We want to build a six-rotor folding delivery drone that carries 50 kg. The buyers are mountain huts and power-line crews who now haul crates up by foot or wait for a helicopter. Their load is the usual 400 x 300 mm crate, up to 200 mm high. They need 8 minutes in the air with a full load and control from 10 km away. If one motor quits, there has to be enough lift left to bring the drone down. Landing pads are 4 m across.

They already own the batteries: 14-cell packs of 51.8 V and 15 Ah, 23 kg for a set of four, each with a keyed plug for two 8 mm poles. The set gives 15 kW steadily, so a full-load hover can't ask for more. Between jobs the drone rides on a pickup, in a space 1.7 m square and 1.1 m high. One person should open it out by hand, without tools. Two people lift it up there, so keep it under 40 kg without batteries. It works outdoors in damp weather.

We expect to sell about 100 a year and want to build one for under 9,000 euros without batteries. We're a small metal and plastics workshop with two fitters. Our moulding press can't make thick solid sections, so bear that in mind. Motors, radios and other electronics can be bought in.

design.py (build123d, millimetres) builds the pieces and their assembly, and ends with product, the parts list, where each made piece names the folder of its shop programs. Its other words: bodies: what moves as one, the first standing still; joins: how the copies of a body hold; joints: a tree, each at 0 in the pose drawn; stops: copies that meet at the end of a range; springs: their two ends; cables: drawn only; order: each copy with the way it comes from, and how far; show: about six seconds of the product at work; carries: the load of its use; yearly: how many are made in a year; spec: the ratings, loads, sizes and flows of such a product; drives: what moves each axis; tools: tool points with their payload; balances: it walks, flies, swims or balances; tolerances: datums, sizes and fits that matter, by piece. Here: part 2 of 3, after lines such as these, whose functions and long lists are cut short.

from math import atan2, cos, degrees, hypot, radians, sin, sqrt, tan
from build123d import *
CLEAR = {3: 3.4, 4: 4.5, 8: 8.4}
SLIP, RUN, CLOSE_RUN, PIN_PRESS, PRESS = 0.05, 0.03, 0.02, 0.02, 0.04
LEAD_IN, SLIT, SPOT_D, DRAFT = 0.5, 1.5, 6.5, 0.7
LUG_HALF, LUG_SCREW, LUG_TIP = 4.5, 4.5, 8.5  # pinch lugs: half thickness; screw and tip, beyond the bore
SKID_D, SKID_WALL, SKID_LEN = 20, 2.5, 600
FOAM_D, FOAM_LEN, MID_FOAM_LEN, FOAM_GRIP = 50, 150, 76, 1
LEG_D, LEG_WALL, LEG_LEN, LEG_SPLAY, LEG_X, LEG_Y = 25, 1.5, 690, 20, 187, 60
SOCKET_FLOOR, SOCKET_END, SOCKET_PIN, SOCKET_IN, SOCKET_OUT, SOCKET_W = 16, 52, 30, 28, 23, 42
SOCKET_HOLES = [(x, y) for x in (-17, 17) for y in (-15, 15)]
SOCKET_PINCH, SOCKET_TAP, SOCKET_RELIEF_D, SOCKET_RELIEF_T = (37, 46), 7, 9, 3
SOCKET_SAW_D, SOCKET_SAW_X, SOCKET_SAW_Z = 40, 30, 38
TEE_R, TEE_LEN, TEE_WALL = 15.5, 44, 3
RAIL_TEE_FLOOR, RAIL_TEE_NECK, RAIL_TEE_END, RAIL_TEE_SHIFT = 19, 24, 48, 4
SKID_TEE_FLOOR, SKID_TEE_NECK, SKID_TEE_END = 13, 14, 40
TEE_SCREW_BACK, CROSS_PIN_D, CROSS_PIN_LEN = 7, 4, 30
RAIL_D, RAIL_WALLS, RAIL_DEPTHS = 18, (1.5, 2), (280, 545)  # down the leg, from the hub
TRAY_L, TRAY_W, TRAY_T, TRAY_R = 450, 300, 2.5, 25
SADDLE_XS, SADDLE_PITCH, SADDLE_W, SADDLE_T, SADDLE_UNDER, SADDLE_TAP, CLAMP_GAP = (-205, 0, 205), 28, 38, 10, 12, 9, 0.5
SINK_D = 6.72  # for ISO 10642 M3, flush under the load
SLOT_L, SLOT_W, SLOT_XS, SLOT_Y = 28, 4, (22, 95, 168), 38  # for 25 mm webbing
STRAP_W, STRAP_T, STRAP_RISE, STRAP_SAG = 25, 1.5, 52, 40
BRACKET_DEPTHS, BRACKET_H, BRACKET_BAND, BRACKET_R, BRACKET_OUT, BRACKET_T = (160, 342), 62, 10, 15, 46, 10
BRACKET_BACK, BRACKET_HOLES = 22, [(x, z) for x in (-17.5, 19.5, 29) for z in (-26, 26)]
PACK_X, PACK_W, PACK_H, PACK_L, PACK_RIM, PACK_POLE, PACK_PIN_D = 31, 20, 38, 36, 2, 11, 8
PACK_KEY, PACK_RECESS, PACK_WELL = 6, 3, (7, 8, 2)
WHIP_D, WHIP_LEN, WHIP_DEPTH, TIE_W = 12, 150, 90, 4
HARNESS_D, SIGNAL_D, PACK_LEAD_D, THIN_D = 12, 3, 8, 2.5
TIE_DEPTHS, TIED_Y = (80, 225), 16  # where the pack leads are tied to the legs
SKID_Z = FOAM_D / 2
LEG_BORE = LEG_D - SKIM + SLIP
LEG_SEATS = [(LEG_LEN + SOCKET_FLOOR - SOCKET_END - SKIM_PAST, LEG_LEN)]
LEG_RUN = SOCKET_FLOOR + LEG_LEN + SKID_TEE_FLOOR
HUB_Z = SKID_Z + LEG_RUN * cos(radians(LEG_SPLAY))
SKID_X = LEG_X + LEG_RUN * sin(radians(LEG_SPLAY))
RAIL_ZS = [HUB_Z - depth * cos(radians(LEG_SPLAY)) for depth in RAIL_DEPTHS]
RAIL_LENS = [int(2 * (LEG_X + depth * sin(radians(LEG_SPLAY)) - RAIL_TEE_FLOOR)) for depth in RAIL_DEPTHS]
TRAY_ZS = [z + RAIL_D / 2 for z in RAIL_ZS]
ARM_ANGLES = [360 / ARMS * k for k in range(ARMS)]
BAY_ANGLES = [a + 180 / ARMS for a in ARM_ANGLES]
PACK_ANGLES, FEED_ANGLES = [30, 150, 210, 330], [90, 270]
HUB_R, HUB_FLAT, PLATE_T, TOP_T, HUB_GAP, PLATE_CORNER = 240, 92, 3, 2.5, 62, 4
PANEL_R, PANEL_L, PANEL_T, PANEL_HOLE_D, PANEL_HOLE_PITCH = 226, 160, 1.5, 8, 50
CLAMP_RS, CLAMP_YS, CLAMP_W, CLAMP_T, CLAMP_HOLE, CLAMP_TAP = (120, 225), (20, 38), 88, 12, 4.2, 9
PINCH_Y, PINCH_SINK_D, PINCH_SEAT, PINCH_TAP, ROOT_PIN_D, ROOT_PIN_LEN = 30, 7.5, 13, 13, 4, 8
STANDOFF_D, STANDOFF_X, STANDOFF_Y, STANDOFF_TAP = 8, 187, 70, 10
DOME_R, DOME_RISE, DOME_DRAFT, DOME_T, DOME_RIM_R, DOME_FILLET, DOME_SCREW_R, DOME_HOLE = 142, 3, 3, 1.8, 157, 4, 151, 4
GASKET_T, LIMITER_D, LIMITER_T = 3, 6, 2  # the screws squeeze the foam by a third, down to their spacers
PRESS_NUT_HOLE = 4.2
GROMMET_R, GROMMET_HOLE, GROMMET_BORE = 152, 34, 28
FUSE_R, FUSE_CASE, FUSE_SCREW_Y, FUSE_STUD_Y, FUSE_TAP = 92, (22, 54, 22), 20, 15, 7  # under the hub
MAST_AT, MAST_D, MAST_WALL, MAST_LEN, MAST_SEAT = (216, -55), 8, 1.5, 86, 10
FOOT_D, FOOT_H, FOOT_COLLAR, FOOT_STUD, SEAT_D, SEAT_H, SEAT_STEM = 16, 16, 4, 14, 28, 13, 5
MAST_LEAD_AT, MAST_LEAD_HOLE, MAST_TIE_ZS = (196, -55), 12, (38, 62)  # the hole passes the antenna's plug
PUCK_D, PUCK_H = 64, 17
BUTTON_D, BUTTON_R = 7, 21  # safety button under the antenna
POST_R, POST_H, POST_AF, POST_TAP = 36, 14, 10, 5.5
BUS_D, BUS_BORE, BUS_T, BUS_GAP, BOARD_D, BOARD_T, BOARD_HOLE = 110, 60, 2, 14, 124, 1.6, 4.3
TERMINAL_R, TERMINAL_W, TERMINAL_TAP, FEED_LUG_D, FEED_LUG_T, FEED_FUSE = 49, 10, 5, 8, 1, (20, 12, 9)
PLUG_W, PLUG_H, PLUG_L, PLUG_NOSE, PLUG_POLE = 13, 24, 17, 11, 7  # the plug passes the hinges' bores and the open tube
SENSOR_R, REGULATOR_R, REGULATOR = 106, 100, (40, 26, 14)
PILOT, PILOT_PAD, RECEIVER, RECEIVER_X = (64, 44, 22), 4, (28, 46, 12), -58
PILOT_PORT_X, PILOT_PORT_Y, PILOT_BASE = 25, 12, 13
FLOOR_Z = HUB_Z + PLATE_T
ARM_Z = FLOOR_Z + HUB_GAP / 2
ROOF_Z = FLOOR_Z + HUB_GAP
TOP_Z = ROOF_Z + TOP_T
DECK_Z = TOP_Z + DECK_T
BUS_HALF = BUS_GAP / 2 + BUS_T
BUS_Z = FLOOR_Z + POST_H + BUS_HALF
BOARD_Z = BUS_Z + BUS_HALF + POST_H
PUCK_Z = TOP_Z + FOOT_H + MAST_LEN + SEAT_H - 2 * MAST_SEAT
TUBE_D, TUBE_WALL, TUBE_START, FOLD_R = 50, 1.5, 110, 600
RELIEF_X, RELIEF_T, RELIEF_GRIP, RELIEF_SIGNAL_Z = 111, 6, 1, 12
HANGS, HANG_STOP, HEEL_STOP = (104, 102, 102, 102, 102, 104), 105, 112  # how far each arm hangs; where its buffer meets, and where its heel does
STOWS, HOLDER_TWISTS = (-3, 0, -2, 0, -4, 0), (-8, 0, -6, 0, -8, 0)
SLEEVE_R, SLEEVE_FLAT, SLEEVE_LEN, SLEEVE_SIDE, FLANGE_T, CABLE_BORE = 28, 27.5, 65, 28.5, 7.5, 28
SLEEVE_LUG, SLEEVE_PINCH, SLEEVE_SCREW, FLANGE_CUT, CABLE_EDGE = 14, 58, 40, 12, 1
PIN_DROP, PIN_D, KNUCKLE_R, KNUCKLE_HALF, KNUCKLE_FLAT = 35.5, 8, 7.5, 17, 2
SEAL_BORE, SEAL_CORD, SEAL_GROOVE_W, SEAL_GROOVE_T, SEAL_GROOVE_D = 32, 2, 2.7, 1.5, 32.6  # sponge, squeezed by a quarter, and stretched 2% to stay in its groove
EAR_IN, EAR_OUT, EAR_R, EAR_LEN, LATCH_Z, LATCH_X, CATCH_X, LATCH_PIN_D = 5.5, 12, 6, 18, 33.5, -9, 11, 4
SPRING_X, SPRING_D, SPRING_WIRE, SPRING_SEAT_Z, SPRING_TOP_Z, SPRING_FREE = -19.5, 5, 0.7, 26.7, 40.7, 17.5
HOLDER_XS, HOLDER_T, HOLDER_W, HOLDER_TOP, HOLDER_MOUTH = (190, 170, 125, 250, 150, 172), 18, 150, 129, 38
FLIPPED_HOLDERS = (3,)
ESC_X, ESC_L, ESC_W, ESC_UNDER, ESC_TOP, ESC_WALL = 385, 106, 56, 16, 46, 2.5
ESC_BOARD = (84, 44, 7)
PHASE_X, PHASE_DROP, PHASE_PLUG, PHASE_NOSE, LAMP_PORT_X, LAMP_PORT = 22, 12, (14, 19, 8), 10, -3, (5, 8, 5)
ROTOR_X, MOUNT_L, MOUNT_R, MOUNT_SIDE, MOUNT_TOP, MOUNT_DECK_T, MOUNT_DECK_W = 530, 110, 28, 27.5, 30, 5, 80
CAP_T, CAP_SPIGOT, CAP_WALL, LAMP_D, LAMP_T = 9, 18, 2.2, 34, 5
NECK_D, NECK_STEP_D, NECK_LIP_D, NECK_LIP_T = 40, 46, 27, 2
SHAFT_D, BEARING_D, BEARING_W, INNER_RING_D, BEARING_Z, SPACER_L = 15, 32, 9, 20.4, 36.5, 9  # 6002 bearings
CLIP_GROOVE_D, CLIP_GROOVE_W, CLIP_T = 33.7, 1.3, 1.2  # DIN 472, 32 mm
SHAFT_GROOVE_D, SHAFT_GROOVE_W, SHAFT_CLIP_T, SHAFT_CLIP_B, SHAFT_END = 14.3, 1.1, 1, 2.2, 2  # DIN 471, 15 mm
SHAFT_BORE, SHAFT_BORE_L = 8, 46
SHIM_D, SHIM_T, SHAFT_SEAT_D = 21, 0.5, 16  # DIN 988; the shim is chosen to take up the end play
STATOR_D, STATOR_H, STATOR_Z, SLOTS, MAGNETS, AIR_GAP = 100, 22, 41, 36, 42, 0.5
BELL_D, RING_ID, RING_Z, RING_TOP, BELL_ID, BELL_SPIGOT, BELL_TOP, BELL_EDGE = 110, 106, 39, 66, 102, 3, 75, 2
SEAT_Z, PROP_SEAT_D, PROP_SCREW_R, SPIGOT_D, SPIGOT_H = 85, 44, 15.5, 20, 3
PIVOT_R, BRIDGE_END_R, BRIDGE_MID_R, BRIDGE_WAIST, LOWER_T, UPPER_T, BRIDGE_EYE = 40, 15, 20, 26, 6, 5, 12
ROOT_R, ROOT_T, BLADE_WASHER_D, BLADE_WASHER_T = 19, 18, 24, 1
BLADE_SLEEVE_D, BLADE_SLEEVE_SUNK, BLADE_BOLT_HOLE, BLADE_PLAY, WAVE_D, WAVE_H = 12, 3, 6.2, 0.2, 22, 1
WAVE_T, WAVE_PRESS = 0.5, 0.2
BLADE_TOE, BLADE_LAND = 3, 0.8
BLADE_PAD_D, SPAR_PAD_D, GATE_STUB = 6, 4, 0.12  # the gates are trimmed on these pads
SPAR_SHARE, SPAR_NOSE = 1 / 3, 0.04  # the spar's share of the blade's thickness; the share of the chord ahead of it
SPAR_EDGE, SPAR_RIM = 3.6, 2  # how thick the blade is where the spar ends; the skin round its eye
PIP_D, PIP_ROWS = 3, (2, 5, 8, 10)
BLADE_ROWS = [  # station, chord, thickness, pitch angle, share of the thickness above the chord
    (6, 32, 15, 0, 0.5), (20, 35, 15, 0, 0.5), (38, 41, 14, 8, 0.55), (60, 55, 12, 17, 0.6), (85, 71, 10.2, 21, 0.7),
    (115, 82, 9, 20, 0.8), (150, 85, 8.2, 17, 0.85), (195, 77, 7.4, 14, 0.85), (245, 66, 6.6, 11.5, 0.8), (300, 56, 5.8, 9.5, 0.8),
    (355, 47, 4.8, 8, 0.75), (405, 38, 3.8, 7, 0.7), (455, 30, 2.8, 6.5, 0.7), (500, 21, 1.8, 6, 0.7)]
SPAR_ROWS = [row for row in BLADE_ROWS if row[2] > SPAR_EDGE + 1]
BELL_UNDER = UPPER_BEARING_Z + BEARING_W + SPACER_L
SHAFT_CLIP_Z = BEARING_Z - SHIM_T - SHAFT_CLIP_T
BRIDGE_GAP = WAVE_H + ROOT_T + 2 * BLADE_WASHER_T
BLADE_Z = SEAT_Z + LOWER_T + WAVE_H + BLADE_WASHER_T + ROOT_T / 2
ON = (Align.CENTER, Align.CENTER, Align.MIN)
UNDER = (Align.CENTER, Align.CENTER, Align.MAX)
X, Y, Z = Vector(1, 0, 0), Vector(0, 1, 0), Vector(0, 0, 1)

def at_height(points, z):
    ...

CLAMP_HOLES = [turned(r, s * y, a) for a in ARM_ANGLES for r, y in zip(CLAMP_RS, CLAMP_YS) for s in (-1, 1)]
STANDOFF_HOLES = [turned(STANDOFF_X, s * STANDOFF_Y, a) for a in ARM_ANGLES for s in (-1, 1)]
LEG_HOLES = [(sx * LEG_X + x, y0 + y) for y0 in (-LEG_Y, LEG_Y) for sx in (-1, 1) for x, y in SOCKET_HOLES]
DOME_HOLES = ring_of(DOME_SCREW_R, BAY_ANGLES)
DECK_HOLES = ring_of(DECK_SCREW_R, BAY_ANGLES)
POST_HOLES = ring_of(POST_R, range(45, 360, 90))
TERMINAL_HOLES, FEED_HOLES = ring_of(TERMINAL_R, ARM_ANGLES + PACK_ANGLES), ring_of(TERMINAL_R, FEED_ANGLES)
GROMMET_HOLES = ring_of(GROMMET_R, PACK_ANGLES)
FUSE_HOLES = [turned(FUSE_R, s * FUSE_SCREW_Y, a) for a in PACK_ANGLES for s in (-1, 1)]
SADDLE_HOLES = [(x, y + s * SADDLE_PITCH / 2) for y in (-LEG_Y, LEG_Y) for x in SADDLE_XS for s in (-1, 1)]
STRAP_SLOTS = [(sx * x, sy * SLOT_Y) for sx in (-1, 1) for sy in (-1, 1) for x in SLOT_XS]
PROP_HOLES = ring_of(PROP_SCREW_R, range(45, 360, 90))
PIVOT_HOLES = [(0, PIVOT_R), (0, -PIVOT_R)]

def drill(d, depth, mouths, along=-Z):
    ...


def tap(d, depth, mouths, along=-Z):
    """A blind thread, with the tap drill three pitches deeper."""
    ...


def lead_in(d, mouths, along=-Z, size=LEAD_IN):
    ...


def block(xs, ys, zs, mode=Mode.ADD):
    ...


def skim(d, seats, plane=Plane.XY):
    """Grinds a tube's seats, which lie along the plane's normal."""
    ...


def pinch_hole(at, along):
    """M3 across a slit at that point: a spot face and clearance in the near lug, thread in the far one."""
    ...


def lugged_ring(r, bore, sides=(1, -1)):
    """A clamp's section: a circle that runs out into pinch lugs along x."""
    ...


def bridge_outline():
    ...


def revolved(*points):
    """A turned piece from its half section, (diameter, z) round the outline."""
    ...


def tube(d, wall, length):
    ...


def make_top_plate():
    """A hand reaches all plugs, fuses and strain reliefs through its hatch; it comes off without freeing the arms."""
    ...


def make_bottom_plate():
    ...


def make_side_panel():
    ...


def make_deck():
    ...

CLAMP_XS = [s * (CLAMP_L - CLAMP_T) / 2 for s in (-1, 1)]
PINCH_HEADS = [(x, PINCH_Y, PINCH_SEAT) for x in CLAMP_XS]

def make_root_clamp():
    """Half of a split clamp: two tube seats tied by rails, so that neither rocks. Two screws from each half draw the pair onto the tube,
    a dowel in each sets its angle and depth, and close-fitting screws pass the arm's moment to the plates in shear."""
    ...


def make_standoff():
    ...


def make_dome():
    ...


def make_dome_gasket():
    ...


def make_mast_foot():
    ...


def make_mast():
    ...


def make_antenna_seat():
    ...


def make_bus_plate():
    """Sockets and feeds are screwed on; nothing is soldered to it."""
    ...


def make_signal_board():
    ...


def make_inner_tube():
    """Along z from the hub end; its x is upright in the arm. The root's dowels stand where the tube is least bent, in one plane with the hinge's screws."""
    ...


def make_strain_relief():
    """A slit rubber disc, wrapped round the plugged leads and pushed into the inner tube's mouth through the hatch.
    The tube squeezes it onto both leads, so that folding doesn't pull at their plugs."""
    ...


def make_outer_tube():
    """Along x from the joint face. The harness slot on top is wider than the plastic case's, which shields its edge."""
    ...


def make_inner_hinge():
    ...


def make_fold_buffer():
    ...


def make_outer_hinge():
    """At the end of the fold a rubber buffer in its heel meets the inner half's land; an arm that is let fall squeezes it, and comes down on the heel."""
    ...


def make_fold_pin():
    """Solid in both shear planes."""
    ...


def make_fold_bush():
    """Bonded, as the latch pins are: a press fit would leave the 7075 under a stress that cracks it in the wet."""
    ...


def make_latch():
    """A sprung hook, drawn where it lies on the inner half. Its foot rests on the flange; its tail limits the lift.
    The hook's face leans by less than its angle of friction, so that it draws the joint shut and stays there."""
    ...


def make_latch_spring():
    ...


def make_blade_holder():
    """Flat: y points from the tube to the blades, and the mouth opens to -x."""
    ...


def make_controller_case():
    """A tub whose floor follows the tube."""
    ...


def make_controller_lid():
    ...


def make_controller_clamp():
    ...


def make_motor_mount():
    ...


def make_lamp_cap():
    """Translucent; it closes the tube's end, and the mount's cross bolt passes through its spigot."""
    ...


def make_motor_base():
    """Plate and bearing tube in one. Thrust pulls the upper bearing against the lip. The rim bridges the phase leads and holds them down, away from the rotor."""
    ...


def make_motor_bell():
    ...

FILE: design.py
def make_motor_shaft():
    """Its head carries the thrust and centres the propeller; a circlip under the lower bearing passes the thrust on."""
    end, groove, top = SHAFT_CLIP_Z - SHAFT_END, SHAFT_CLIP_Z + SHAFT_GROOVE_W, SEAT_Z + SPIGOT_H
    seat, head = SHAFT_SEAT_D + PRESS, SPIGOT_D - SLIP
    return revolved((0, end + SHAFT_BORE_L), (SHAFT_BORE, end + SHAFT_BORE_L), (SHAFT_BORE, end),
                    (SHAFT_D - 1, end), (SHAFT_D, end + LEAD_IN), (SHAFT_D, SHAFT_CLIP_Z), (SHAFT_GROOVE_D, SHAFT_CLIP_Z), (SHAFT_GROOVE_D, groove), (SHAFT_D, groove),
                    (SHAFT_D, BELL_UNDER), (seat, BELL_UNDER + 2 * LEAD_IN), (seat, SEAT_Z), (head, SEAT_Z), (head, top - LEAD_IN), (head - 1, top), (0, top))


def make_inner_spacer():
    return tube(SPIGOT_D, (SPIGOT_D - SHAFT_D - 0.1) / 2, SPACER_L)


def make_outer_spacer():
    return tube(BEARING_D - 0.1, 2, SPACER_L)


# ---- Propeller
def make_lower_bridge():
    with BuildPart() as bridge:
        extrude(bridge_outline(), LOWER_T)
        Cylinder(BRIDGE_MID_R, LOWER_T + BRIDGE_GAP, align=ON)
        drill(SPIGOT_D, LOWER_T + BRIDGE_GAP, [(0, 0, 0)], Z)
        lead_in(SPIGOT_D, [(0, 0, 0)], Z)
        drill(CLEAR[4], LOWER_T + BRIDGE_GAP, at_height(PROP_HOLES, 0), Z)
        drill(BLADE_BOLT_HOLE, LOWER_T, at_height(PIVOT_HOLES, 0), Z)
        drill(BLADE_SLEEVE_D, BLADE_SLEEVE_SUNK, at_height(PIVOT_HOLES, LOWER_T))
    return bridge.part


def make_upper_bridge():
    with BuildPart() as bridge:
        extrude(bridge_outline(), UPPER_T)
        drill(BRIDGE_EYE, UPPER_T, [(0, 0, UPPER_T)])
        drill(CLEAR[4], UPPER_T, at_height(PROP_HOLES, UPPER_T))
        drill(BLADE_BOLT_HOLE, UPPER_T, at_height(PIVOT_HOLES, UPPER_T))
        drill(BLADE_SLEEVE_D, BLADE_SLEEVE_SUNK, at_height(PIVOT_HOLES, 0), Z)
    return bridge.part


def make_blade_sleeve():
    """Seated in both bridges, it takes the blade's pull; the bolt only clamps it, metal on metal, and a wave washer sets the blade's friction."""
    d, length = BLADE_SLEEVE_D - RUN, BRIDGE_GAP + 2 * BLADE_SLEEVE_SUNK
    with BuildPart() as sleeve:
        Cylinder(d / 2, length, align=ON)
        chamfer(sleeve.edges().filter_by(GeomType.CIRCLE), 0.3)
        drill(BLADE_BOLT_HOLE, length, [(0, 0, length)])
    return sleeve.part


def make_blade_washer():
    return tube(BLADE_WASHER_D, (BLADE_WASHER_D - BLADE_SLEEVE_D - 0.4) / 2, BLADE_WASHER_T)


def swell(t, thick):
    """What the section is thicker than its edges, at the share t of the chord behind the nose."""
    return 3.08 * sqrt(t) * (1 - t) ** 1.5 * (thick - BLADE_LAND)


def skin_point(row, t, side):
    """On the blade's upper face (side 1), its lower face (-1) or between them; the nose points to +y."""
    x, chord, thick, pitch, above = row
    y = chord * (0.5 - t)
    return Vector(x, y, y * tan(radians(pitch)) + (above - 0.5) * swell(t, thick) + side * (BLADE_LAND + swell(t, thick)) / 2)


def skin_line(row, side, span=(0, 1)):
    steps = [span[0] + (span[1] - span[0]) * ((i / 8) ** 2 * 0.9 + i / 80) for i in range(9)]
    return Edge.make_spline([skin_point(row, t, side) for t in steps], parameters=list(range(len(steps))))


def aerofoil(row, share=1, span=(0, 1)):
    """The blade's section, or the middle share of it, with an upright land at both edges."""
    upper, lower = skin_line(row, share, span), skin_line(row, -share, span)
    return Face(Wire([upper, Edge.make_line(upper @ 1, lower @ 1), lower, Edge.make_line(lower @ 0, upper @ 0)]))


def spar_span(row):
    """From just behind the nose to where the blade is thin enough for one shot."""
    return SPAR_NOSE, max(t / 100 for t in range(100) if BLADE_LAND + swell(t / 100, row[2]) > SPAR_EDGE)


def blade_eye(r, thick, pad):
    taper = 2 * r - thick / 30
    with BuildPart() as eye:
        add(revolved((0, -thick / 2), (taper, -thick / 2), (2 * r, -1), (2 * r, 1), (taper, thick / 2), (0, thick / 2)))
        with Locations(Plane.YZ.offset(-r)):
            Cylinder(pad / 2, 1, align=ON)
    return eye.part


def blade_outside():
    """It turns anticlockwise, seen from above."""
    with BuildPart() as blade:
        loft([aerofoil(row) for row in BLADE_ROWS])
        add(blade_eye(ROOT_R, ROOT_T, BLADE_PAD_D))
        drill(BLADE_SLEEVE_D + BLADE_PLAY, ROOT_T, [(0, 0, ROOT_T / 2)])
    return blade.part


def spar_blank():
    """With its pips at full length."""
    with BuildPart() as spar:
        loft([aerofoil(row, SPAR_SHARE, spar_span(row)) for row in SPAR_ROWS])
        add(blade_eye(ROOT_R - SPAR_RIM, SPAR_SHARE * ROOT_T, SPAR_PAD_D))
        with Locations(*[skin_point(BLADE_ROWS[i], 0.25, 0) - X * PIP_D for i in PIP_ROWS]):
            Cylinder(PIP_D / 2, 2 * ROOT_T)
        drill(BLADE_SLEEVE_D + BLADE_PLAY, ROOT_T, [(0, 0, ROOT_T / 2)])
    return spar.part


def gate_stub():
    """What trimming leaves on the spar."""
    with BuildPart() as stub, Locations(Plane.YZ.offset(SPAR_RIM - ROOT_R)):
        Cylinder((SPAR_PAD_D - 0.8) / 2, GATE_STUB, align=UNDER)
    return stub.part


def make_right_spar():
    """The blade's first shot; pips hold it in the middle of the second mould."""
    with BuildPart() as spar:
        add(spar_blank())
        add(blade_outside(), mode=Mode.INTERSECT)
    return spar.part


def make_right_blade():
    """Moulded all round its spar, with which it fuses; both bear on the sleeve. Solid, with its mass well forward, it is free of flutter up to 5,000 rpm when damp.
    At 4,000 rpm it pulls 6.9 kN, which is about half of what its eye bears."""
    with BuildPart() as blade:
        add(blade_outside())
        for room in (spar_blank(), gate_stub()):
            add(room, mode=Mode.SUBTRACT)
    return blade.part


def make_left_spar():
    with BuildPart() as spar:
        add(make_right_spar())
        mirror(about=Plane.XZ, mode=Mode.REPLACE)
    return spar.part


def make_left_blade():
    with BuildPart() as blade:
        add(make_right_blade())
        mirror(about=Plane.XZ, mode=Mode.REPLACE)
    return blade.part


# ---- Undercarriage
SOCKET_TOP = Plane((0, 0, 0), x_dir=(cos(radians(LEG_SPLAY)), 0, -sin(radians(LEG_SPLAY))), z_dir=(sin(radians(LEG_SPLAY)), 0, cos(radians(LEG_SPLAY))))
SOCKET_RELIEFS = [(STANDOFF_X - LEG_X, s * (STANDOFF_Y - LEG_Y)) for s in (-1, 1)]


def make_leg_socket():
    """z along the leg; the slanted top lies against the hub."""
    with BuildPart() as socket:
        with BuildSketch(Plane.XY.offset(-SOCKET_FLOOR)), Locations(((SOCKET_OUT - SOCKET_IN) / 2, 0)):
            RectangleRounded(SOCKET_IN + SOCKET_OUT, SOCKET_W, 4)
        extrude(amount=2 * SOCKET_FLOOR)
        split(bisect_by=SOCKET_TOP, keep=Keep.BOTTOM)
        extrude(Plane.XY.offset(-SOCKET_END) * lugged_ring(TEE_R, LEG_D, (1,)), SOCKET_END - SOCKET_FLOOR)
        drill(LEG_BORE, SOCKET_END - SOCKET_FLOOR, [(0, 0, -SOCKET_END)], Z)
        lead_in(LEG_BORE, [(0, 0, -SOCKET_END)], Z)
        tap(4, SOCKET_TAP, [SOCKET_TOP.from_local_coords(p) for p in SOCKET_HOLES], -SOCKET_TOP.z_dir)
        drill(SOCKET_RELIEF_D, SOCKET_RELIEF_T, [SOCKET_TOP.from_local_coords(p) for p in SOCKET_RELIEFS], -SOCKET_TOP.z_dir)  # over a standoff's screw head
        drill(CROSS_PIN_D, 2 * TEE_R, [(0, TEE_R, -SOCKET_PIN)], -Y)
        for z in SOCKET_PINCH:
            pinch_hole((LEG_D / 2 + LUG_SCREW, 0, -z), -Y)
        with BuildSketch(Plane.XZ), Locations((SOCKET_SAW_X, -SOCKET_SAW_Z - SOCKET_SAW_D / 2)):
            SlotCenterToCenter(SOCKET_SAW_D, SOCKET_SAW_D, rotation=90)
        extrude(amount=SLIT / 2, both=True, mode=Mode.SUBTRACT)
    return socket.part


def branch_plane(rise, distance):
    """Square to a tee's branch, with its x toward the upper lug."""
    along = Vector(cos(radians(rise)), 0, sin(radians(rise)))
    return Plane(along * distance, x_dir=(-along.Z, 0, along.X), z_dir=along)


def tee_screws(branch_d, rise, end):
    return [branch_plane(rise, end - TEE_SCREW_BACK).from_local_coords((s * (branch_d / 2 + LUG_SCREW), 0)) for s in (-1, 1)]


def tee(main_d, branch_d, rise, floor, neck, end, shift=0):
    """A wrap-round clamp: one slit runs through the branch into the main bore, so that two screws squeeze both tubes."""
    with BuildPart() as clamp:
        with BuildSketch(Plane.XY.offset(shift)):
            Circle(TEE_R)
            Rectangle(end, 2 * TEE_R, align=(Align.MIN, Align.CENTER))
        extrude(amount=TEE_LEN / 2, both=True)
        split(bisect_by=branch_plane(rise, neck), keep=Keep.BOTTOM)
        with BuildSketch(branch_plane(rise, neck)):
            add(lugged_ring(branch_d / 2 + TEE_WALL, branch_d))
        extrude(amount=end - neck)
        drill(main_d + SLIP, TEE_LEN, [(0, 0, shift + TEE_LEN / 2)])
        lead_in(main_d + SLIP, [(0, 0, shift + TEE_LEN / 2)])
        mouth = branch_plane(rise, end)
        drill(branch_d + SLIP, end - floor, [mouth.origin], -mouth.z_dir)
        lead_in(branch_d + SLIP, [mouth.origin], -mouth.z_dir)
        for at in tee_screws(branch_d, rise, end):
            pinch_hole(at, Y)
        block((0, 2 * end), (-SLIT / 2, SLIT / 2), (-end, end), Mode.SUBTRACT)
    return clamp.part


def make_rail_tee():
    with BuildPart() as clamp:
        add(tee(LEG_D, RAIL_D, LEG_SPLAY, RAIL_TEE_FLOOR, RAIL_TEE_NECK, RAIL_TEE_END, RAIL_TEE_SHIFT))
        drill(CROSS_PIN_D, 2 * TEE_R, [(0, TEE_R, 0)], -Y)
    return clamp.part


def make_skid_tee():
    return tee(SKID_D, LEG_D, 0, SKID_TEE_FLOOR, SKID_TEE_NECK, SKID_TEE_END)


LEG_PINS = [SOCKET_PIN, *RAIL_DEPTHS]


def make_leg():
    """Along z from its foot. Cross pins carry the cargo, which hangs on the legs in flight."""
    with BuildPart() as leg:
        add(tube(LEG_D, LEG_WALL, LEG_LEN))
        skim(LEG_D, LEG_SEATS)
        drill(CROSS_PIN_D, LEG_D, [(0, LEG_D / 2, SOCKET_FLOOR + LEG_LEN - depth) for depth in LEG_PINS], -Y)
    return leg.part


def make_upper_rail():
    return tube(RAIL_D, RAIL_WALLS[0], RAIL_LENS[0])


def make_lower_rail():
    return tube(RAIL_D, RAIL_WALLS[1], RAIL_LENS[1])


def make_skid():
    return tube(SKID_D, SKID_WALL, SKID_LEN)


def make_end_sleeve():
    return tube(FOAM_D, (FOAM_D - SKID_D + FOAM_GRIP) / 2, FOAM_LEN)


def make_middle_sleeve():
    return tube(FOAM_D, (FOAM_D - SKID_D + FOAM_GRIP) / 2, MID_FOAM_LEN)


def make_tray():
    with BuildPart() as tray:
        with BuildSketch():
            RectangleRounded(TRAY_L, TRAY_W, TRAY_R)
            with Locations(*STRAP_SLOTS):
                SlotCenterToCenter(SLOT_L - 2, SLOT_W, rotation=90, mode=Mode.SUBTRACT)
        extrude(amount=TRAY_T)
        drill(CLEAR[3], TRAY_T, at_height(SADDLE_HOLES, TRAY_T))
        with Locations(*at_height(SADDLE_HOLES, TRAY_T)):
            Cone(CLEAR[3] / 2, SINK_D / 2, (SINK_D - CLEAR[3]) / 2, align=UNDER, mode=Mode.SUBTRACT)
    return tray.part


def make_saddle():
    """About the rail's axis; it stops short of the tray, so that its screws draw the tray onto the rail."""
    top = RAIL_D / 2 - CLAMP_GAP
    with BuildPart() as saddle:
        with BuildSketch(Plane.YZ) as section:
            with Locations((0, top)):
                Rectangle(SADDLE_W, top + SADDLE_UNDER, align=(Align.CENTER, Align.MAX))
            fillet(section.vertices().group_by(Axis.Y)[0], 9)
            Circle(RAIL_D / 2, mode=Mode.SUBTRACT)
            Rectangle(RAIL_D, RAIL_D, align=(Align.CENTER, Align.MIN), mode=Mode.SUBTRACT)
        extrude(amount=SADDLE_T / 2, both=True)
        tap(3, SADDLE_TAP, [(0, s * SADDLE_PITCH / 2, top) for s in (-1, 1)])
    return saddle.part


def make_socket_bracket():
    """One of two like halves that grip the leg by two bands and hold a pack socket by its rim."""
    with BuildPart() as half:
        for s in (-1, 1):
            with Locations((0, 0, s * (BRACKET_H - BRACKET_BAND) / 2)):
                Cylinder(BRACKET_R, BRACKET_BAND)
        with BuildSketch(Plane.XZ) as side:
            Rectangle(BRACKET_OUT, BRACKET_H, align=(Align.MIN, Align.CENTER))
            chamfer(side.vertices().group_by(Axis.X)[-1], 8)
            Rectangle(LEG_D / 2 + 2, BRACKET_H - 2 * BRACKET_BAND, align=(Align.MIN, Align.CENTER), mode=Mode.SUBTRACT)
            with Locations((PACK_X, 0)):
                RectangleRounded(PACK_W + 0.4, PACK_H + 0.4, 4, mode=Mode.SUBTRACT)
            with GridLocations(0, BRACKET_H - BRACKET_BAND, 1, 2):  # lugs that close the bands behind the leg
                Rectangle(BRACKET_BACK, BRACKET_BAND, align=(Align.MAX, Align.CENTER))
        extrude(amount=BRACKET_T)
        block((-BRACKET_BACK, BRACKET_OUT), (-CLAMP_GAP, BRACKET_R), (-BRACKET_H, BRACKET_H), Mode.SUBTRACT)
        with BuildSketch(Plane.XZ), Locations((PACK_X, 0)):
            RectangleRounded(PACK_W + 2 * PACK_RIM + 0.4, PACK_H + 2 * PACK_RIM + 0.4, 5)
        extrude(amount=PACK_RIM, mode=Mode.SUBTRACT)
        drill(LEG_D, BRACKET_H, [(0, 0, BRACKET_H / 2)])
        drill(CLEAR[3], BRACKET_T, [(x, 0, z) for x, z in BRACKET_HOLES], -Y)
    return half.part


# ---- Standard parts
def key_socket(af, top, depth):
    with BuildSketch(Plane.XY.offset(top)) as hexagon:
        RegularPolygon(af / 2, 6, major_radius=False)
    extrude(hexagon.sketch, -depth, mode=Mode.SUBTRACT)


def make_cap_screw(d, length):
    head, key = {3: (5.5, 2.5), 4: (7, 3), 6: (10, 5)}[d]
    with BuildPart() as screw:
        add(revolved((0, -length), (0.77 * d, -length), (d, 0.12 * d - length), (d, 0), (head, 0), (head, 0.9 * d), (0.9 * head, d), (0, d)))
        key_socket(key, d, 0.55 * d)
    return screw.part


def make_button_screw(d, length):
    head, high, key = 1.9 * d, 0.55 * d, {3: 2, 4: 2.5, 5: 3}[d]
    with BuildPart() as screw:
        with BuildSketch(Plane.XZ):
            with BuildLine():
                Polyline((0.39 * d, high), (0, high), (0, -length), (0.385 * d, -length), (d / 2, 0.12 * d - length), (d / 2, 0), (head / 2, 0), (head / 2, 0.15 * high))
                RadiusArc((0.39 * d, high), (head / 2, 0.15 * high), d)
            make_face()
        revolve(axis=Axis.Z)
        key_socket(key, high, 0.6 * high)
    return screw.part


def make_sunk_screw(length):
    with BuildPart() as screw:
        add(revolved((0, -length), (2.4, -length), (3, 0.3 - length), (3, (3 - SINK_D) / 2), (SINK_D, 0), (0, 0)))
        key_socket(2, 0, 1.3)
    return screw.part


def make_washer_screw():
    """M4 x 5 with its captive washer, which bears on z = 0."""
    with BuildPart() as screw:
        Cylinder(4.5, 0.8, align=ON)
        add(Pos(0, 0, 0.8) * make_button_screw(4, 5))
    return screw.part


def make_tapping_screw(length):
    with BuildPart() as screw:
        add(revolved((0, -length), (0.6, -length), (2.9, 2.3 - length), (2.9, 0), (5.5, 0), (5.5, 1.4), (3.6, 2.4), (0, 2.4)))
        block((-1.4, 1.4), (-0.3, 0.3), (1.2, 2.4), Mode.SUBTRACT)
        block((-0.3, 0.3), (-1.4, 1.4), (1.2, 2.4), Mode.SUBTRACT)
    return screw.part


def make_lock_nut(d):
    af, high, collar = {3: (5.5, 2.4, 4), 4: (7, 3.2, 5), 6: (10, 5.2, 7), 8: (13, 6.8, 9.2)}[d]
    with BuildPart() as nut:
        with BuildSketch():
            RegularPolygon(af / 2, 6, major_radius=False)
        extrude(amount=high)
        Cylinder(0.45 * af, collar, align=ON)
        drill(d, collar, [(0, 0, 0)], Z)
    return nut.part


def make_press_nut():
    return revolved((3, -0.9), (PRESS_NUT_HOLE, -0.9), (PRESS_NUT_HOLE, 0), (6.3, 0), (6.3, 1.5), (3, 1.5))


def make_dowel(d, length):
    return revolved((0, 0), (0.8 * d, 0), (d, 0.1 * d), (d, length - 0.1 * d), (0.8 * d, length), (0, length))


def make_spring_pin():
    with BuildPart() as pin:
        add(tube(CROSS_PIN_D, 0.8, CROSS_PIN_LEN))
        block((0, CROSS_PIN_D), (-0.3, 0.3), (0, CROSS_PIN_LEN), Mode.SUBTRACT)
    return pin.part


def make_wave_washer():
    """Drawn a little into the washer that it presses on."""
    bore, rise = BLADE_SLEEVE_D + 0.4, WAVE_H + WAVE_PRESS - WAVE_T
    trough = (WAVE_D + bore) / 4
    with BuildPart() as washer:
        with BuildSketch(Plane.XZ):
            with BuildLine():
                Polyline(*[(x * trough, z) for x, z in ((-2, 0), (-0.8, 0), (-0.2, rise), (0.2, rise), (0.8, 0), (2, 0))],
                         *[(x * trough, z + WAVE_T) for x, z in ((2, 0), (0.8, 0), (0.2, rise), (-0.2, rise), (-0.8, 0), (-2, 0))], close=True)
            make_face()
        extrude(amount=WAVE_D, both=True)
        add(tube(WAVE_D, (WAVE_D - bore) / 2, 2 * WAVE_H), mode=Mode.INTERSECT)
    return washer.part


def make_o_ring():
    with BuildPart() as ring:
        Torus((SEAL_BORE + SEAL_CORD) / 2, SEAL_CORD / 2)
    return ring.part


def make_inner_ring():
    return tube(INNER_RING_D, (INNER_RING_D - SHAFT_D) / 2, BEARING_W)


def make_outer_ring():
    shield, race = INNER_RING_D + 0.2, BEARING_D - 5.4
    return revolved((shield, 0.3), (race, 0.3), (race, 0), (BEARING_D, 0), (BEARING_D, BEARING_W), (race, BEARING_W), (race, BEARING_W - 0.3), (shield, BEARING_W - 0.3))


def make_circlip(d, width, thickness, gap):
    with BuildPart() as clip:
        add(tube(d, width, thickness))
        block((0, d), (-gap / 2, gap / 2), (0, thickness), Mode.SUBTRACT)
    return clip.part


# ---- Bought units
def make_stator():
    """A wound stator on an aluminium spider"""
    yoke, tips = 0.34 * STATOR_D, STATOR_D / 2 - 1.5
    with BuildPart() as stator:
        with BuildSketch():
            Circle(yoke)
            Circle((NECK_D + SLIP) / 2, mode=Mode.SUBTRACT)
            with PolarLocations(0.27 * STATOR_D, 9):
                Circle(4, mode=Mode.SUBTRACT)
            with PolarLocations(tips, SLOTS):
                Rectangle(2.8, 6.8)
        extrude(amount=STATOR_H)
        with BuildSketch(Plane.XY.offset(-2.5)), PolarLocations((yoke + tips) / 2 - 0.5, SLOTS):  # coils
            Rectangle(tips - yoke, 5.2)
        extrude(amount=STATOR_H + 5)
    return stator.part


def make_magnet_ring():
    bore = STATOR_D / 2 + AIR_GAP
    with BuildPart() as ring:
        add(tube(BELL_D, (BELL_D - RING_ID) / 2, RING_TOP - RING_Z))
        with BuildSketch(Plane.XY.offset(STATOR_Z - RING_Z - 0.5)), PolarLocations(bore, MAGNETS):
            Rectangle(RING_ID / 2 - bore + 0.5, 6, align=(Align.MIN, Align.CENTER))
        extrude(amount=STATOR_H)
    return ring.part


def phase_key(tight):
    with BuildSketch(Plane.YZ) as key:
        Rectangle(PHASE_PLUG[1] - 1 + 2 * tight, PHASE_PLUG[2] - 1 + 2 * tight)
        chamfer(key.vertices().group_by(Axis.Y)[0], 2)
    return key.sketch


def make_speed_controller():
    """A potted power stage that hangs under its heat sink, with its capacitors and the keyed sockets of motor and lamp below"""
    under = -ESC_BOARD[2]
    with BuildPart() as unit:
        Box(*ESC_BOARD, align=UNDER)
        with Locations(*[(ESC_BOARD[0] / 4, y, under - 4.5) for y in (-16, 16)]):
            Cylinder(5, 30, rotation=(0, 90, 0))
        with Locations((PHASE_X, 0, -PHASE_DROP)):
            Box(PHASE_PLUG[0], PHASE_PLUG[1] + 2, 2 * (PHASE_DROP + under), align=(Align.MAX, Align.CENTER, Align.CENTER))
        extrude(Pos(PHASE_X, 0, -PHASE_DROP) * phase_key(0), -PHASE_NOSE, mode=Mode.SUBTRACT)
        with Locations((LAMP_PORT_X, 0, under)):
            Box(*LAMP_PORT, align=UNDER)
        with Locations((LAMP_PORT_X, 0, under - 1)):
            Box(LAMP_PORT[0] - 2, LAMP_PORT[1] - 2, LAMP_PORT[2], align=UNDER, mode=Mode.SUBTRACT)
    return unit.part


def make_phase_plug():
    """On the stator's three leads; it passes the case's duct."""
    with BuildPart() as plug:
        Box(*PHASE_PLUG, align=(Align.MIN, Align.CENTER, Align.CENTER))
        extrude(phase_key(CLOSE_RUN), -PHASE_NOSE)
    return plug.part


def make_lamp():
    with BuildPart() as lamp:
        Cylinder(LAMP_D / 2, LAMP_T, align=ON)
    return lamp.part


def cased(size, r=3):
    with BuildPart() as unit:
        with BuildSketch():
            RectangleRounded(size[0], size[1], r)
        extrude(amount=size[2])
        chamfer(unit.faces().sort_by(Axis.Z)[-1].edges(), min(r, size[2]) / 3)
    return unit.part


def make_flight_controller():
    with BuildPart() as pilot:
        add(cased((*PILOT[:2], PILOT_BASE), 5))
        add(cased((PILOT[1] - 8, PILOT[1] - 8, PILOT[2]), 4))
        with Locations(*[(s * PILOT_PORT_X, k * PILOT_PORT_Y, PILOT_BASE) for s in (-1, 1) for k in (-1, 0, 1)]):  # keyed sockets
            Box(4, 9, 8, mode=Mode.SUBTRACT)
    return pilot.part


def make_damping_pad():
    with BuildPart() as pad:
        Box(PILOT[0] - 8, PILOT[1] - 8, PILOT_PAD, align=ON)
    return pad.part


def make_satellite_antenna():
    with BuildPart() as puck:
        Cylinder(PUCK_D / 2, PUCK_H, align=ON)
        fillet(puck.faces().sort_by(Axis.Z)[-1].edges(), 7)
        chamfer(puck.faces().sort_by(Axis.Z)[0].edges(), 4)
        with Locations((BUTTON_R, 0, 0)):
            Cylinder(BUTTON_D / 2, 1, align=UNDER)
    return puck.part


def make_rod_antenna():
    with BuildPart() as rod:
        Cylinder(WHIP_D / 2, WHIP_LEN, align=UNDER)
        fillet(rod.edges().filter_by(GeomType.CIRCLE), 2)
    return rod.part


def make_cable_tie(d, places, core=LEG_D):
    """Drawn tight round a leg or the mast, and what lies against it."""
    with BuildPart() as tie:
        for more, mode in ((1, Mode.ADD), (0, Mode.SUBTRACT)):
            with BuildSketch():
                Circle(core / 2 + more)
                with Locations(*places):
                    Circle(d / 2 + more)
                make_hull()
            extrude(amount=TIE_W, mode=mode)
    return tie.part


def make_post():
    """An insulator with a brass insert in each end."""
    with BuildPart() as post:
        with BuildSketch():
            RegularPolygon(POST_AF / 2, 6, major_radius=False)
        extrude(amount=POST_H)
        drill(4, POST_TAP, [(0, 0, POST_H)])
        drill(4, POST_TAP, [(0, 0, 0)], Z)
    return post.part


def plug_key(tight):
    with BuildSketch(Plane.YZ) as key:
        Rectangle(PLUG_W - 4 + 2 * tight, PLUG_H - 4 + 2 * tight)
        chamfer(key.vertices().group_by(Axis.Y)[0], 3)
    return key.sketch

def make_bus_socket():
    """Its tongue lies between the bus plates and spaces them, with a tapped brass terminal in each face."""
    screw = TERMINAL_R - BUS_D / 2
    with BuildPart() as socket:
        block((0, PLUG_L), (-PLUG_W / 2, PLUG_W / 2), (-PLUG_H / 2, PLUG_H / 2))
        block((2 * screw, 0), (-TERMINAL_W / 2, TERMINAL_W / 2), (-BUS_GAP / 2, BUS_GAP / 2))
        for s in (-1, 1):
            drill(4, TERMINAL_TAP, [(screw, 0, s * BUS_GAP / 2)], Z * -s)
        extrude(Pos(PLUG_L, 0, 0) * plug_key(0), -PLUG_NOSE, mode=Mode.SUBTRACT)
    return socket.part


def make_feed_lug(body=(8, 4, 4)):
    """A ring lug with its crimped barrel, or with a fuse holder in its place."""
    with BuildPart() as lug:
        with BuildSketch():
            Circle(FEED_LUG_D / 2)
            Rectangle(FEED_LUG_D, FEED_LUG_D / 2, align=(Align.MIN, Align.CENTER))
        extrude(amount=FEED_LUG_T)
        with Locations((FEED_LUG_D, 0, 0)):
            Box(*body, align=(Align.MIN, Align.CENTER, Align.MIN))
        drill(CLEAR[4], FEED_LUG_T, [(0, 0, FEED_LUG_T)])
    return lug.part


def make_bus_plug():
    with BuildPart() as plug:
        block((0, PLUG_L), (-PLUG_W / 2, PLUG_W / 2), (-PLUG_H / 2, PLUG_H / 2))
        extrude(plug_key(CLOSE_RUN), -PLUG_NOSE)
    return plug.part


def make_current_sensor():
    """One side hinges open and clips over the finished leads: plus runs through its core, minus under it."""
    with BuildPart() as sensor:
        block((-5, 5), (-10, 10), (0, BUS_Z - FLOOR_Z + PLUG_POLE + 10))
        drill(9.5, 10, [(-5, 0, BUS_Z - FLOOR_Z + s * PLUG_POLE) for s in (-1, 1)], X)
        block((-5, 5), (-0.2, 0.2), (BUS_Z - FLOOR_Z - PLUG_POLE, BUS_Z - FLOOR_Z + PLUG_POLE + 10), Mode.SUBTRACT)
    return sensor.part


def make_fuse_holder():
    """Hangs under the hub, where its cover comes off without a tool; both lugs point outward."""
    with BuildPart() as holder:
        with BuildSketch():
            RectangleRounded(*FUSE_CASE[:2], 3)
        extrude(amount=-FUSE_CASE[2])
        chamfer(holder.faces().sort_by(Axis.Z)[0].edges(), 1.5)
        drill(4, FUSE_TAP, [(0, s * FUSE_SCREW_Y, 0) for s in (-1, 1)])
    return holder.part


def make_grommet(hole, bore, sheet):
    lip = hole + 5
    return revolved((bore, -2), (lip, -2), (lip, 0), (hole, 0), (hole, sheet), (lip, sheet), (lip, sheet + 2), (bore, sheet + 2))


def make_pack_socket():
    """Its plus end is bevelled, so that a pack's plug goes over it one way only; the anti-spark pins lie in a well between the poles."""
    with BuildPart() as socket:
        with BuildSketch(Plane.XZ) as section:
            Rectangle(PACK_W, PACK_H)
            fillet(section.vertices().group_by(Axis.Y)[0], 4)
            chamfer(section.vertices().group_by(Axis.Y)[-1], PACK_KEY)
        extrude(amount=PACK_L / 2, both=True)
        with BuildSketch(Plane.XZ):
            RectangleRounded(PACK_W + 2 * PACK_RIM, PACK_H + 2 * PACK_RIM, 5)
        extrude(amount=PACK_RIM, both=True)
        with BuildSketch(Plane.XZ.offset(PACK_L / 2)):
            RectangleRounded(*PACK_WELL[:2], 1)
        extrude(amount=-PACK_WELL[2], mode=Mode.SUBTRACT)
        drill(PACK_PIN_D, PACK_L, [(0, -PACK_L / 2, s * PACK_POLE) for s in (-1, 1)], Y)
    return socket.part


def make_pack_contact():
    """A female contact, set back out of a finger's reach."""
    with BuildPart() as contact:
        with Locations((0, 0, PACK_L / 2 - PACK_RECESS)):
            Cylinder(PACK_PIN_D / 2, PACK_L - PACK_RECESS - 1, align=UNDER)
        drill(PACK_PIN_D - 2, PACK_L / 3, [(0, 0, PACK_L / 2 - PACK_RECESS)])
    return contact.part


def make_skid_plug():
    ribs = SKID_D - 2 * SKID_WALL + 0.8
    barbs = [p for z in (-12, -8, -4) for p in ((ribs - 2.5, z), (ribs, z + 1.5), (ribs, z + 3), (ribs - 2.5, z + 3))]
    return revolved((0, -12), *barbs, (ribs - 2.5, 0), (SKID_D, 0), (SKID_D - 2, 2), (0, 2))


def make_strap():
    """A loop through two slots of the tray, slack above and below it, with its buckle. Let out, it closes round a box of 400 x 300 x 200;
    the tail that lies doubled on it is left off"""
    span = (SLOT_XS[-1] - SLOT_XS[0] - SLOT_W + STRAP_T) / 2
    with BuildPart() as strap:
        with BuildSketch(Plane.XZ):
            for more, mode in ((STRAP_T / 2, Mode.ADD), (-STRAP_T / 2, Mode.SUBTRACT)):
                with BuildLine():
                    EllipticalCenterArc((0, TRAY_T + 4), span + more, STRAP_RISE + more, start_angle=0, arc_size=180)
                    EllipticalCenterArc((0, -4), span + more, STRAP_SAG + more, start_angle=180, arc_size=180)
                    for s in (-1, 1):
                        Line((s * (span + more), -4), (s * (span + more), TRAY_T + 4))
                make_face(mode=mode)
        extrude(amount=STRAP_W / 2, both=True)
        with Locations(Location((span * cos(radians(40)), 0, TRAY_T + 4 + STRAP_RISE * sin(radians(40))), (0, 40, 0))):
            Box(14, STRAP_W + 6, 5)
    return strap.part


# ---- Where things stand
def about(frame, at, angle):
    """The frame, turned about its y through a point."""
    return frame * Pos(*at) * Rot(0, angle, 0) * Pos(*(-Vector(at)))


def facing(at, way):
    """z along a direction: a screw's head points that way."""
    return Plane(at, z_dir=way).location


FLIP = Rot(180, 0, 0)
ROOTS = [Rot(0, 0, a) * Pos(0, 0, ARM_Z) for a in ARM_ANGLES]
CLAMPS = [f * Pos(sum(CLAMP_RS) / 2, 0, 0) * turn for turn in (FLIP, Pos()) for f in ROOTS]
INNERS = [f * Pos(FOLD_R, 0, 0) for f in ROOTS]
OUTERS = [about(f, (0, 0, -PIN_DROP), hang) for f, hang in zip(INNERS, HANGS)]
ESCS = [f * Pos(ESC_X, 0, 0) for f in OUTERS]
MOTORS = [f * Pos(ROTOR_X, 0, 0) for f in OUTERS]
ROTORS = [f * Rot(0, 0, stow) for f, stow in zip(MOTORS, STOWS)]
BLADES = [[f * Pos(x, y, BLADE_Z) * Rot(0, 0, 180 + s * BLADE_TOE) for (x, y), s in zip(PIVOT_HOLES, (1, -1))] for f in ROTORS]
HOLDER_SEATS = [f * Pos(x + HOLDER_T / 2, 0, 0) * Rot(twist, 0, 0) for f, x, twist in zip(OUTERS, HOLDER_XS, HOLDER_TWISTS)]
HOLDERS = [f * Rot(0, 0, 180 * (k in FLIPPED_HOLDERS)) * Plane.YZ.offset(-HOLDER_T / 2).location for k, f in enumerate(HOLDER_SEATS)]
HALVES = [(f, s) for inner, outer in zip(INNERS, OUTERS) for f, s in ((inner, -1), (outer, 1))]
LEGS = [Pos(sx * LEG_X, y, HUB_Z) * Rot(0, 0, 90 - 90 * sx) * Rot(0, -LEG_SPLAY, 0) for y in (-LEG_Y, LEG_Y) for sx in (-1, 1)]
RAIL_TEES = [f * Pos(0, 0, -depth) * Rot(0, 0, 180) for f in LEGS for depth in RAIL_DEPTHS]
SKID_TEES = [f * Plane((0, 0, -LEG_RUN), x_dir=Z, z_dir=-Y).location for f in LEGS]
SKIDS = [Pos(sx * SKID_X, 0, SKID_Z) * Rot(90, 0, 0) for sx in (-1, 1)]
BRACKETS = [f * Pos(0, 0, -depth) * (FLIP if k == 0 else Pos()) for k, f in enumerate(LEGS[:2]) for depth in BRACKET_DEPTHS]
PACK_PORTS = [f * Pos(PACK_X, 0, 0) * Rot(0, 180 * (k < 2), 0) for k, f in enumerate(BRACKETS)]  # plus is on top at all four
BUS_PORTS = [Rot(0, 0, a) * Pos(BUS_D / 2, 0, BUS_Z) for a in ARM_ANGLES + PACK_ANGLES]
BUS_SIDES = [Pos(0, 0, BUS_Z) * turn for turn in (FLIP, Pos())]  # minus below and plus above, z outward
FEEDS = [Rot(0, 0, a) * f * Pos(TERMINAL_R, 0, BUS_HALF) for f in BUS_SIDES for a in FEED_ANGLES]
WHIP = LEGS[2] * Pos((LEG_D + WHIP_D) / 2, 0, -WHIP_DEPTH)
TIED_LEGS = [(k, TIE_DEPTHS[0]) for k in range(len(LEGS))] + [(k, TIE_DEPTHS[1]) for k in (0, 1)]
LEAD_TIES = [LEGS[k] * Pos(0, 0, -depth) * Rot(0, 0, 180 * (k in (0, 3))) for k, depth in TIED_LEGS]  # y toward the leg beside it
FUSES = [Rot(0, 0, a) * Pos(FUSE_R, 0, HUB_Z) for a in PACK_ANGLES]
REGULATORS = [Rot(0, 0, a) * Pos(REGULATOR_R, 0, FLOOR_Z) for a in FEED_ANGLES]
MAST_LEAD_X = -(MAST_D + THIN_D) / 2

if __name__ == "__main__":
    side_panel, root_clamp, standoff, bus_plate = make_side_panel(), make_root_clamp(), make_standoff(), make_bus_plate()
    inner_tube, outer_tube, inner_hinge, outer_hinge = make_inner_tube(), make_outer_tube(), make_inner_hinge(), make_outer_hinge()
    fold_pin, fold_bush, latch, latch_spring, holder = make_fold_pin(), make_fold_bush(), make_latch(), make_latch_spring(), make_blade_holder()
    case, lid, band, controller = make_controller_case(), make_controller_lid(), make_controller_clamp(), make_speed_controller()
    mount, lamp_cap, lamp, base, bell, shaft = make_motor_mount(), make_lamp_cap(), make_lamp(), make_motor_base(), make_motor_bell(), make_motor_shaft()
    stator, magnet_ring, inner_ring, outer_ring = make_stator(), make_magnet_ring(), make_inner_ring(), make_outer_ring()
    circlip, shaft_clip = make_circlip(CLIP_GROOVE_D, 3, CLIP_T, 8), make_circlip(SHAFT_GROOVE_D + 2 * SHAFT_CLIP_B, SHAFT_CLIP_B, SHAFT_CLIP_T, 2)
    inner_spacer, outer_spacer, shim = make_inner_spacer(), make_outer_spacer(), tube(SHIM_D, (SHIM_D - SHAFT_D - SLIP) / 2, SHIM_T)
    lower_bridge, upper_bridge, blade_sleeve, blade_washer = make_lower_bridge(), make_upper_bridge(), make_blade_sleeve(), make_blade_washer()
    right_blade, left_blade, right_spar, left_spar = make_right_blade(), make_left_blade(), make_right_spar(), make_left_spar()
    leg_socket, leg, rail_tee, skid_tee, upper_rail, lower_rail = make_leg_socket(), make_leg(), make_rail_tee(), make_skid_tee(), make_upper_rail(), make_lower_rail()
    skid, end_sleeve, middle_sleeve, skid_plug = make_skid(), make_end_sleeve(), make_middle_sleeve(), make_skid_plug()
    tray, saddle, strap, bracket, pack_socket, pack_contact = make_tray(), make_saddle(), make_strap(), make_socket_bracket(), make_pack_socket(), make_pack_contact()
    post, bus_socket, bus_plug, sensor, regulator = make_post(), make_bus_socket(), make_bus_plug(), make_current_sensor(), cased(REGULATOR)
    grommet, relief, o_ring, press_nut, spring_pin = make_grommet(GROMMET_HOLE, GROMMET_BORE, PLATE_T), make_strain_relief(), make_o_ring(), make_press_nut(), make_spring_pin()
    tie, lead_tie = make_cable_tie(WHIP_D, [((LEG_D + WHIP_D) / 2, 0)]), make_cable_tie(PACK_LEAD_D, [(s * PACK_LEAD_D / 2, TIED_Y) for s in (-1, 1)])
    dowel, tapping, fuse_holder = make_dowel(LATCH_PIN_D, 2 * EAR_OUT), make_tapping_screw(9.5), make_fuse_holder()
    limiter, wave_washer = tube(LIMITER_D, (LIMITER_D - CLEAR[3]) / 2, LIMITER_T), make_wave_washer()
    root_pin, buffer, washer_screw, sunk_screw = make_dowel(ROOT_PIN_D, ROOT_PIN_LEN), make_fold_buffer(), make_washer_screw(), make_sunk_screw(10)
    feed_lug, feed_fuse, phase_plug, mast_tie = make_feed_lug(), make_feed_lug(FEED_FUSE), make_phase_plug(), make_cable_tie(THIN_D, [(MAST_LEAD_X, 0)], MAST_D)
    cap = {size: make_cap_screw(*size) for size in ((3, 10), (3, 16), (3, 25), (4, 10), (4, 16), (4, 25), (4, 40), (4, 60), (6, 40))}
    button = {size: make_button_screw(*size) for size in ((3, 8), (3, 10), (4, 6), (4, 8), (4, 10), (5, 6))}
    nut = {d: make_lock_nut(d) for d in (3, 4, 6, 8)}

    assembly = Compound(children=[
        Pos(0, 0, HUB_Z) * make_bottom_plate(),  # Bottom plate-1
        Pos(0, 0, ROOF_Z) * make_top_plate(),  # Top plate-1
        *[Rot(0, 0, a) * Pos(PANEL_R - PANEL_T / 2, 0, ARM_Z) * Plane.YZ.location * side_panel for a in BAY_ANGLES],  # Side panel
        *[f * root_clamp for f in CLAMPS],  # Root clamp
        *[f * Pos(CLAMP_XS[0], 0, HUB_GAP / 2 - ROOT_PIN_LEN) * root_pin for f in CLAMPS],  # Root pin
        *[f * Pos(*p) * cap[4, 25] for f in CLAMPS for p in PINCH_HEADS],  # Root bolt
        *[Pos(*p, z) * turn * button[4, 10] for z, turn in ((HUB_Z, FLIP), (TOP_Z, Pos())) for p in CLAMP_HOLES],  # Plate screw
        *[Pos(*p, FLOOR_Z) * standoff for p in STANDOFF_HOLES],  # Standoff
        *[Pos(*p, z) * turn * button[4, 10] for z, turn in ((HUB_Z, FLIP), (TOP_Z, Pos())) for p in STANDOFF_HOLES],  # Standoff screw
        *[Pos(*p, ROOF_Z) * FLIP * press_nut for p in DECK_HOLES + DOME_HOLES],  # Press nut
        Pos(0, 0, TOP_Z) * make_deck(),  # Deck-1
        *[Pos(*p, DECK_Z) * button[3, 8] for p in DECK_HOLES],  # Deck screw
        Pos(0, 0, TOP_Z) * make_dome_gasket(),  # Dome gasket-1
        *[Pos(*p, TOP_Z) * limiter for p in DOME_HOLES],  # Dome spacer
        Pos(0, 0, TOP_Z + LIMITER_T) * make_dome(),  # Dome-1
        *[Pos(*p, TOP_Z + LIMITER_T + DOME_T) * button[3, 10] for p in DOME_HOLES],  # Dome screw
        Pos(0, 0, DECK_Z) * make_damping_pad(),  # Damping pad-1
        Pos(0, 0, DECK_Z + PILOT_PAD) * make_flight_controller(),  # Flight controller-1
        Pos(RECEIVER_X, 0, DECK_Z) * cased(RECEIVER),  # Receiver-1
        Pos(*MAST_AT, TOP_Z) * make_mast_foot(),  # Mast foot-1
        Pos(*MAST_AT, ROOF_Z) * FLIP * nut[8],  # Mast nut-1
        Pos(*MAST_AT, TOP_Z + FOOT_H - MAST_SEAT) * make_mast(),  # Mast-1
        Pos(*MAST_AT, PUCK_Z - SEAT_H) * make_antenna_seat(),  # Antenna seat-1
        Pos(*MAST_LEAD_AT, ROOF_Z) * make_grommet(MAST_LEAD_HOLE, THIN_D, TOP_T),  # Mast grommet-1
        *[Pos(*MAST_AT, TOP_Z + z) * mast_tie for z in MAST_TIE_ZS],  # Mast tie
        Pos(*MAST_AT, PUCK_Z) * make_satellite_antenna(),  # Satellite antenna-1
        *[f * Pos(*p, BUS_HALF) * post for f in BUS_SIDES for p in POST_HOLES],  # Insulating post
        *[f * Pos(*p, BUS_GAP / 2) * FLIP * button[4, 6] for f in BUS_SIDES for p in POST_HOLES],  # Post screw
        *[Pos(*p, HUB_Z) * FLIP * button[4, 8] for p in POST_HOLES],  # Bus screw
        *[f * Pos(0, 0, BUS_GAP / 2) * bus_plate for f in BUS_SIDES],  # Bus plate
        *[f * bus_socket for f in BUS_PORTS],  # Bus socket
        *[f * Pos(*p, BUS_HALF) * button[4, 6] for f in BUS_SIDES for p in TERMINAL_HOLES],  # Terminal screw
        *[f * feed_lug for f in FEEDS[:2]],  # Feed lug
        *[f * feed_fuse for f in FEEDS[2:]],  # Feed fuse
        *[f * Pos(0, 0, -BUS_T) * FLIP * button[4, 10] for f in FEEDS],  # Feed screw
        *[f * Pos(0, 0, FEED_LUG_T) * nut[4] for f in FEEDS],  # Feed nut
        *[f * Pos(PLUG_L, 0, 0) * bus_plug for f in BUS_PORTS],  # Bus plug
        Pos(0, 0, BOARD_Z) * make_signal_board(),  # Signal board-1
        *[Pos(*p, BOARD_Z + BOARD_T) * button[4, 6] for p in POST_HOLES],  # Board screw
        *[Rot(0, 0, a) * Pos(SENSOR_R, 0, FLOOR_Z) * sensor for a in PACK_ANGLES],  # Current sensor
        *[f * regulator for f in REGULATORS],  # Regulator
        *[Pos(*p, HUB_Z) * grommet for p in GROMMET_HOLES],  # Grommet
        *[f * fuse_holder for f in FUSES],  # Fuse holder
        *[Pos(*p, FLOOR_Z) * button[4, 8] for p in FUSE_HOLES],  # Holder screw
        *[f * leg_socket for f in LEGS],  # Leg socket
        *[Pos(*p, FLOOR_Z) * button[4, 8] for p in LEG_HOLES],  # Socket screw
        *[f * facing((LEG_D / 2 + LUG_SCREW, LUG_HALF, -z), Y) * cap[3, 10] for f in LEGS for z in SOCKET_PINCH],  # Socket pinch screw
        *[f * Pos(0, 0, -SOCKET_FLOOR - LEG_LEN) * leg for f in LEGS],  # Leg
        *[f * facing((0, -CROSS_PIN_LEN / 2, -depth), Y) * spring_pin for f in LEGS for depth in LEG_PINS],  # Leg pin
        *[f * rail_tee for f in RAIL_TEES],  # Rail tee
        *[f * facing(p - Y * LUG_HALF, -Y) * cap[3, 10] for f in RAIL_TEES for p in tee_screws(RAIL_D, LEG_SPLAY, RAIL_TEE_END)],  # Rail tee screw
        *[facing((-RAIL_LENS[0] / 2, y, RAIL_ZS[0]), X) * upper_rail for y in (-LEG_Y, LEG_Y)],  # Upper rail
        *[facing((-RAIL_LENS[1] / 2, y, RAIL_ZS[1]), X) * lower_rail for y in (-LEG_Y, LEG_Y)],  # Lower rail
        *[f * skid_tee for f in SKID_TEES],  # Skid tee
        *[f * facing(p - Y * LUG_HALF, -Y) * cap[3, 10] for f in SKID_TEES for p in tee_screws(LEG_D, 0, SKID_TEE_END)],  # Skid tee screw
        *[f * Pos(0, 0, -SKID_LEN / 2) * skid for f in SKIDS],  # Skid
        *[f * Pos(0, 0, -MID_FOAM_LEN / 2) * middle_sleeve for f in SKIDS],  # Middle sleeve
        *[f * turn * Pos(0, 0, SKID_LEN / 2 - FOAM_LEN) * end_sleeve for f in SKIDS for turn in (Pos(), FLIP)],  # End sleeve
        *[f * turn * Pos(0, 0, SKID_LEN / 2) * skid_plug for f in SKIDS for turn in (Pos(), FLIP)],  # Skid plug
        *[Pos(0, 0, z) * tray for z in TRAY_ZS],  # Tray
        *[Pos(x, y, z) * saddle for z in RAIL_ZS for y in (-LEG_Y, LEG_Y) for x in SADDLE_XS],  # Saddle
        *[Pos(*p, z + TRAY_T) * sunk_screw for z in TRAY_ZS for p in SADDLE_HOLES],  # Saddle screw
        *[Rot(0, 0, a) * Pos((SLOT_XS[0] + SLOT_XS[-1]) / 2, y, z) * strap for z in TRAY_ZS for a in (0, 180) for y in (-SLOT_Y, SLOT_Y)],  # Strap
        *[f * turn * bracket for f in BRACKETS for turn in (Pos(), FLIP)],  # Socket bracket
        *[f * facing((x, -BRACKET_T, z), -Y) * cap[3, 25] for f in BRACKETS for x, z in BRACKET_HOLES],  # Bracket screw
        *[f * facing((x, BRACKET_T, z), Y) * nut[3] for f in BRACKETS for x, z in BRACKET_HOLES],  # Bracket nut
        *[f * pack_socket for f in PACK_PORTS],  # Pack socket
        *[f * facing((0, 0, s * PACK_POLE), -Y) * pack_contact for f in PACK_PORTS for s in (-1, 1)],  # Pack contact
        WHIP * make_rod_antenna(),  # Rod antenna-1
        *[LEGS[2] * Pos(0, 0, -WHIP_DEPTH - share * WHIP_LEN) * tie for share in (0.2, 0.8)],  # Cable tie
        *[f * lead_tie for f in LEAD_TIES],  # Pack lead tie
        *[f * Plane((TUBE_START, 0, 0), x_dir=Z, z_dir=X).location * inner_tube for f in ROOTS],  # Inner tube
        *[f * Plane.YZ.offset(RELIEF_X).location * relief for f in ROOTS],  # Strain relief
        *[f * inner_hinge for f in INNERS],  # Inner hinge
        *[f * facing((SEAL_CORD / 2 - SEAL_GROOVE_T, 0, 0), X) * o_ring for f in INNERS],  # Fold seal
        *[f * Pos(s * SLEEVE_PINCH, side * (TUBE_D / 2 + LUG_SCREW), LUG_HALF) * cap[3, 10] for f, s in HALVES for side in (-1, 1)],  # Hinge pinch screw
        *[f * facing((s * SLEEVE_SCREW, 0, up * SLEEVE_FLAT), Z * up) * washer_screw for f, s in HALVES for up in (1, -1)],  # Hinge bolt
        *[f * facing((LATCH_X if s < 0 else CATCH_X, -EAR_OUT, LATCH_Z), Y) * dowel for f, s in HALVES],  # Latch pin
        *[f * latch for f in INNERS],  # Latch
        *[f * Pos(SPRING_X, 0, SPRING_SEAT_Z) * latch_spring for f in INNERS],  # Latch spring
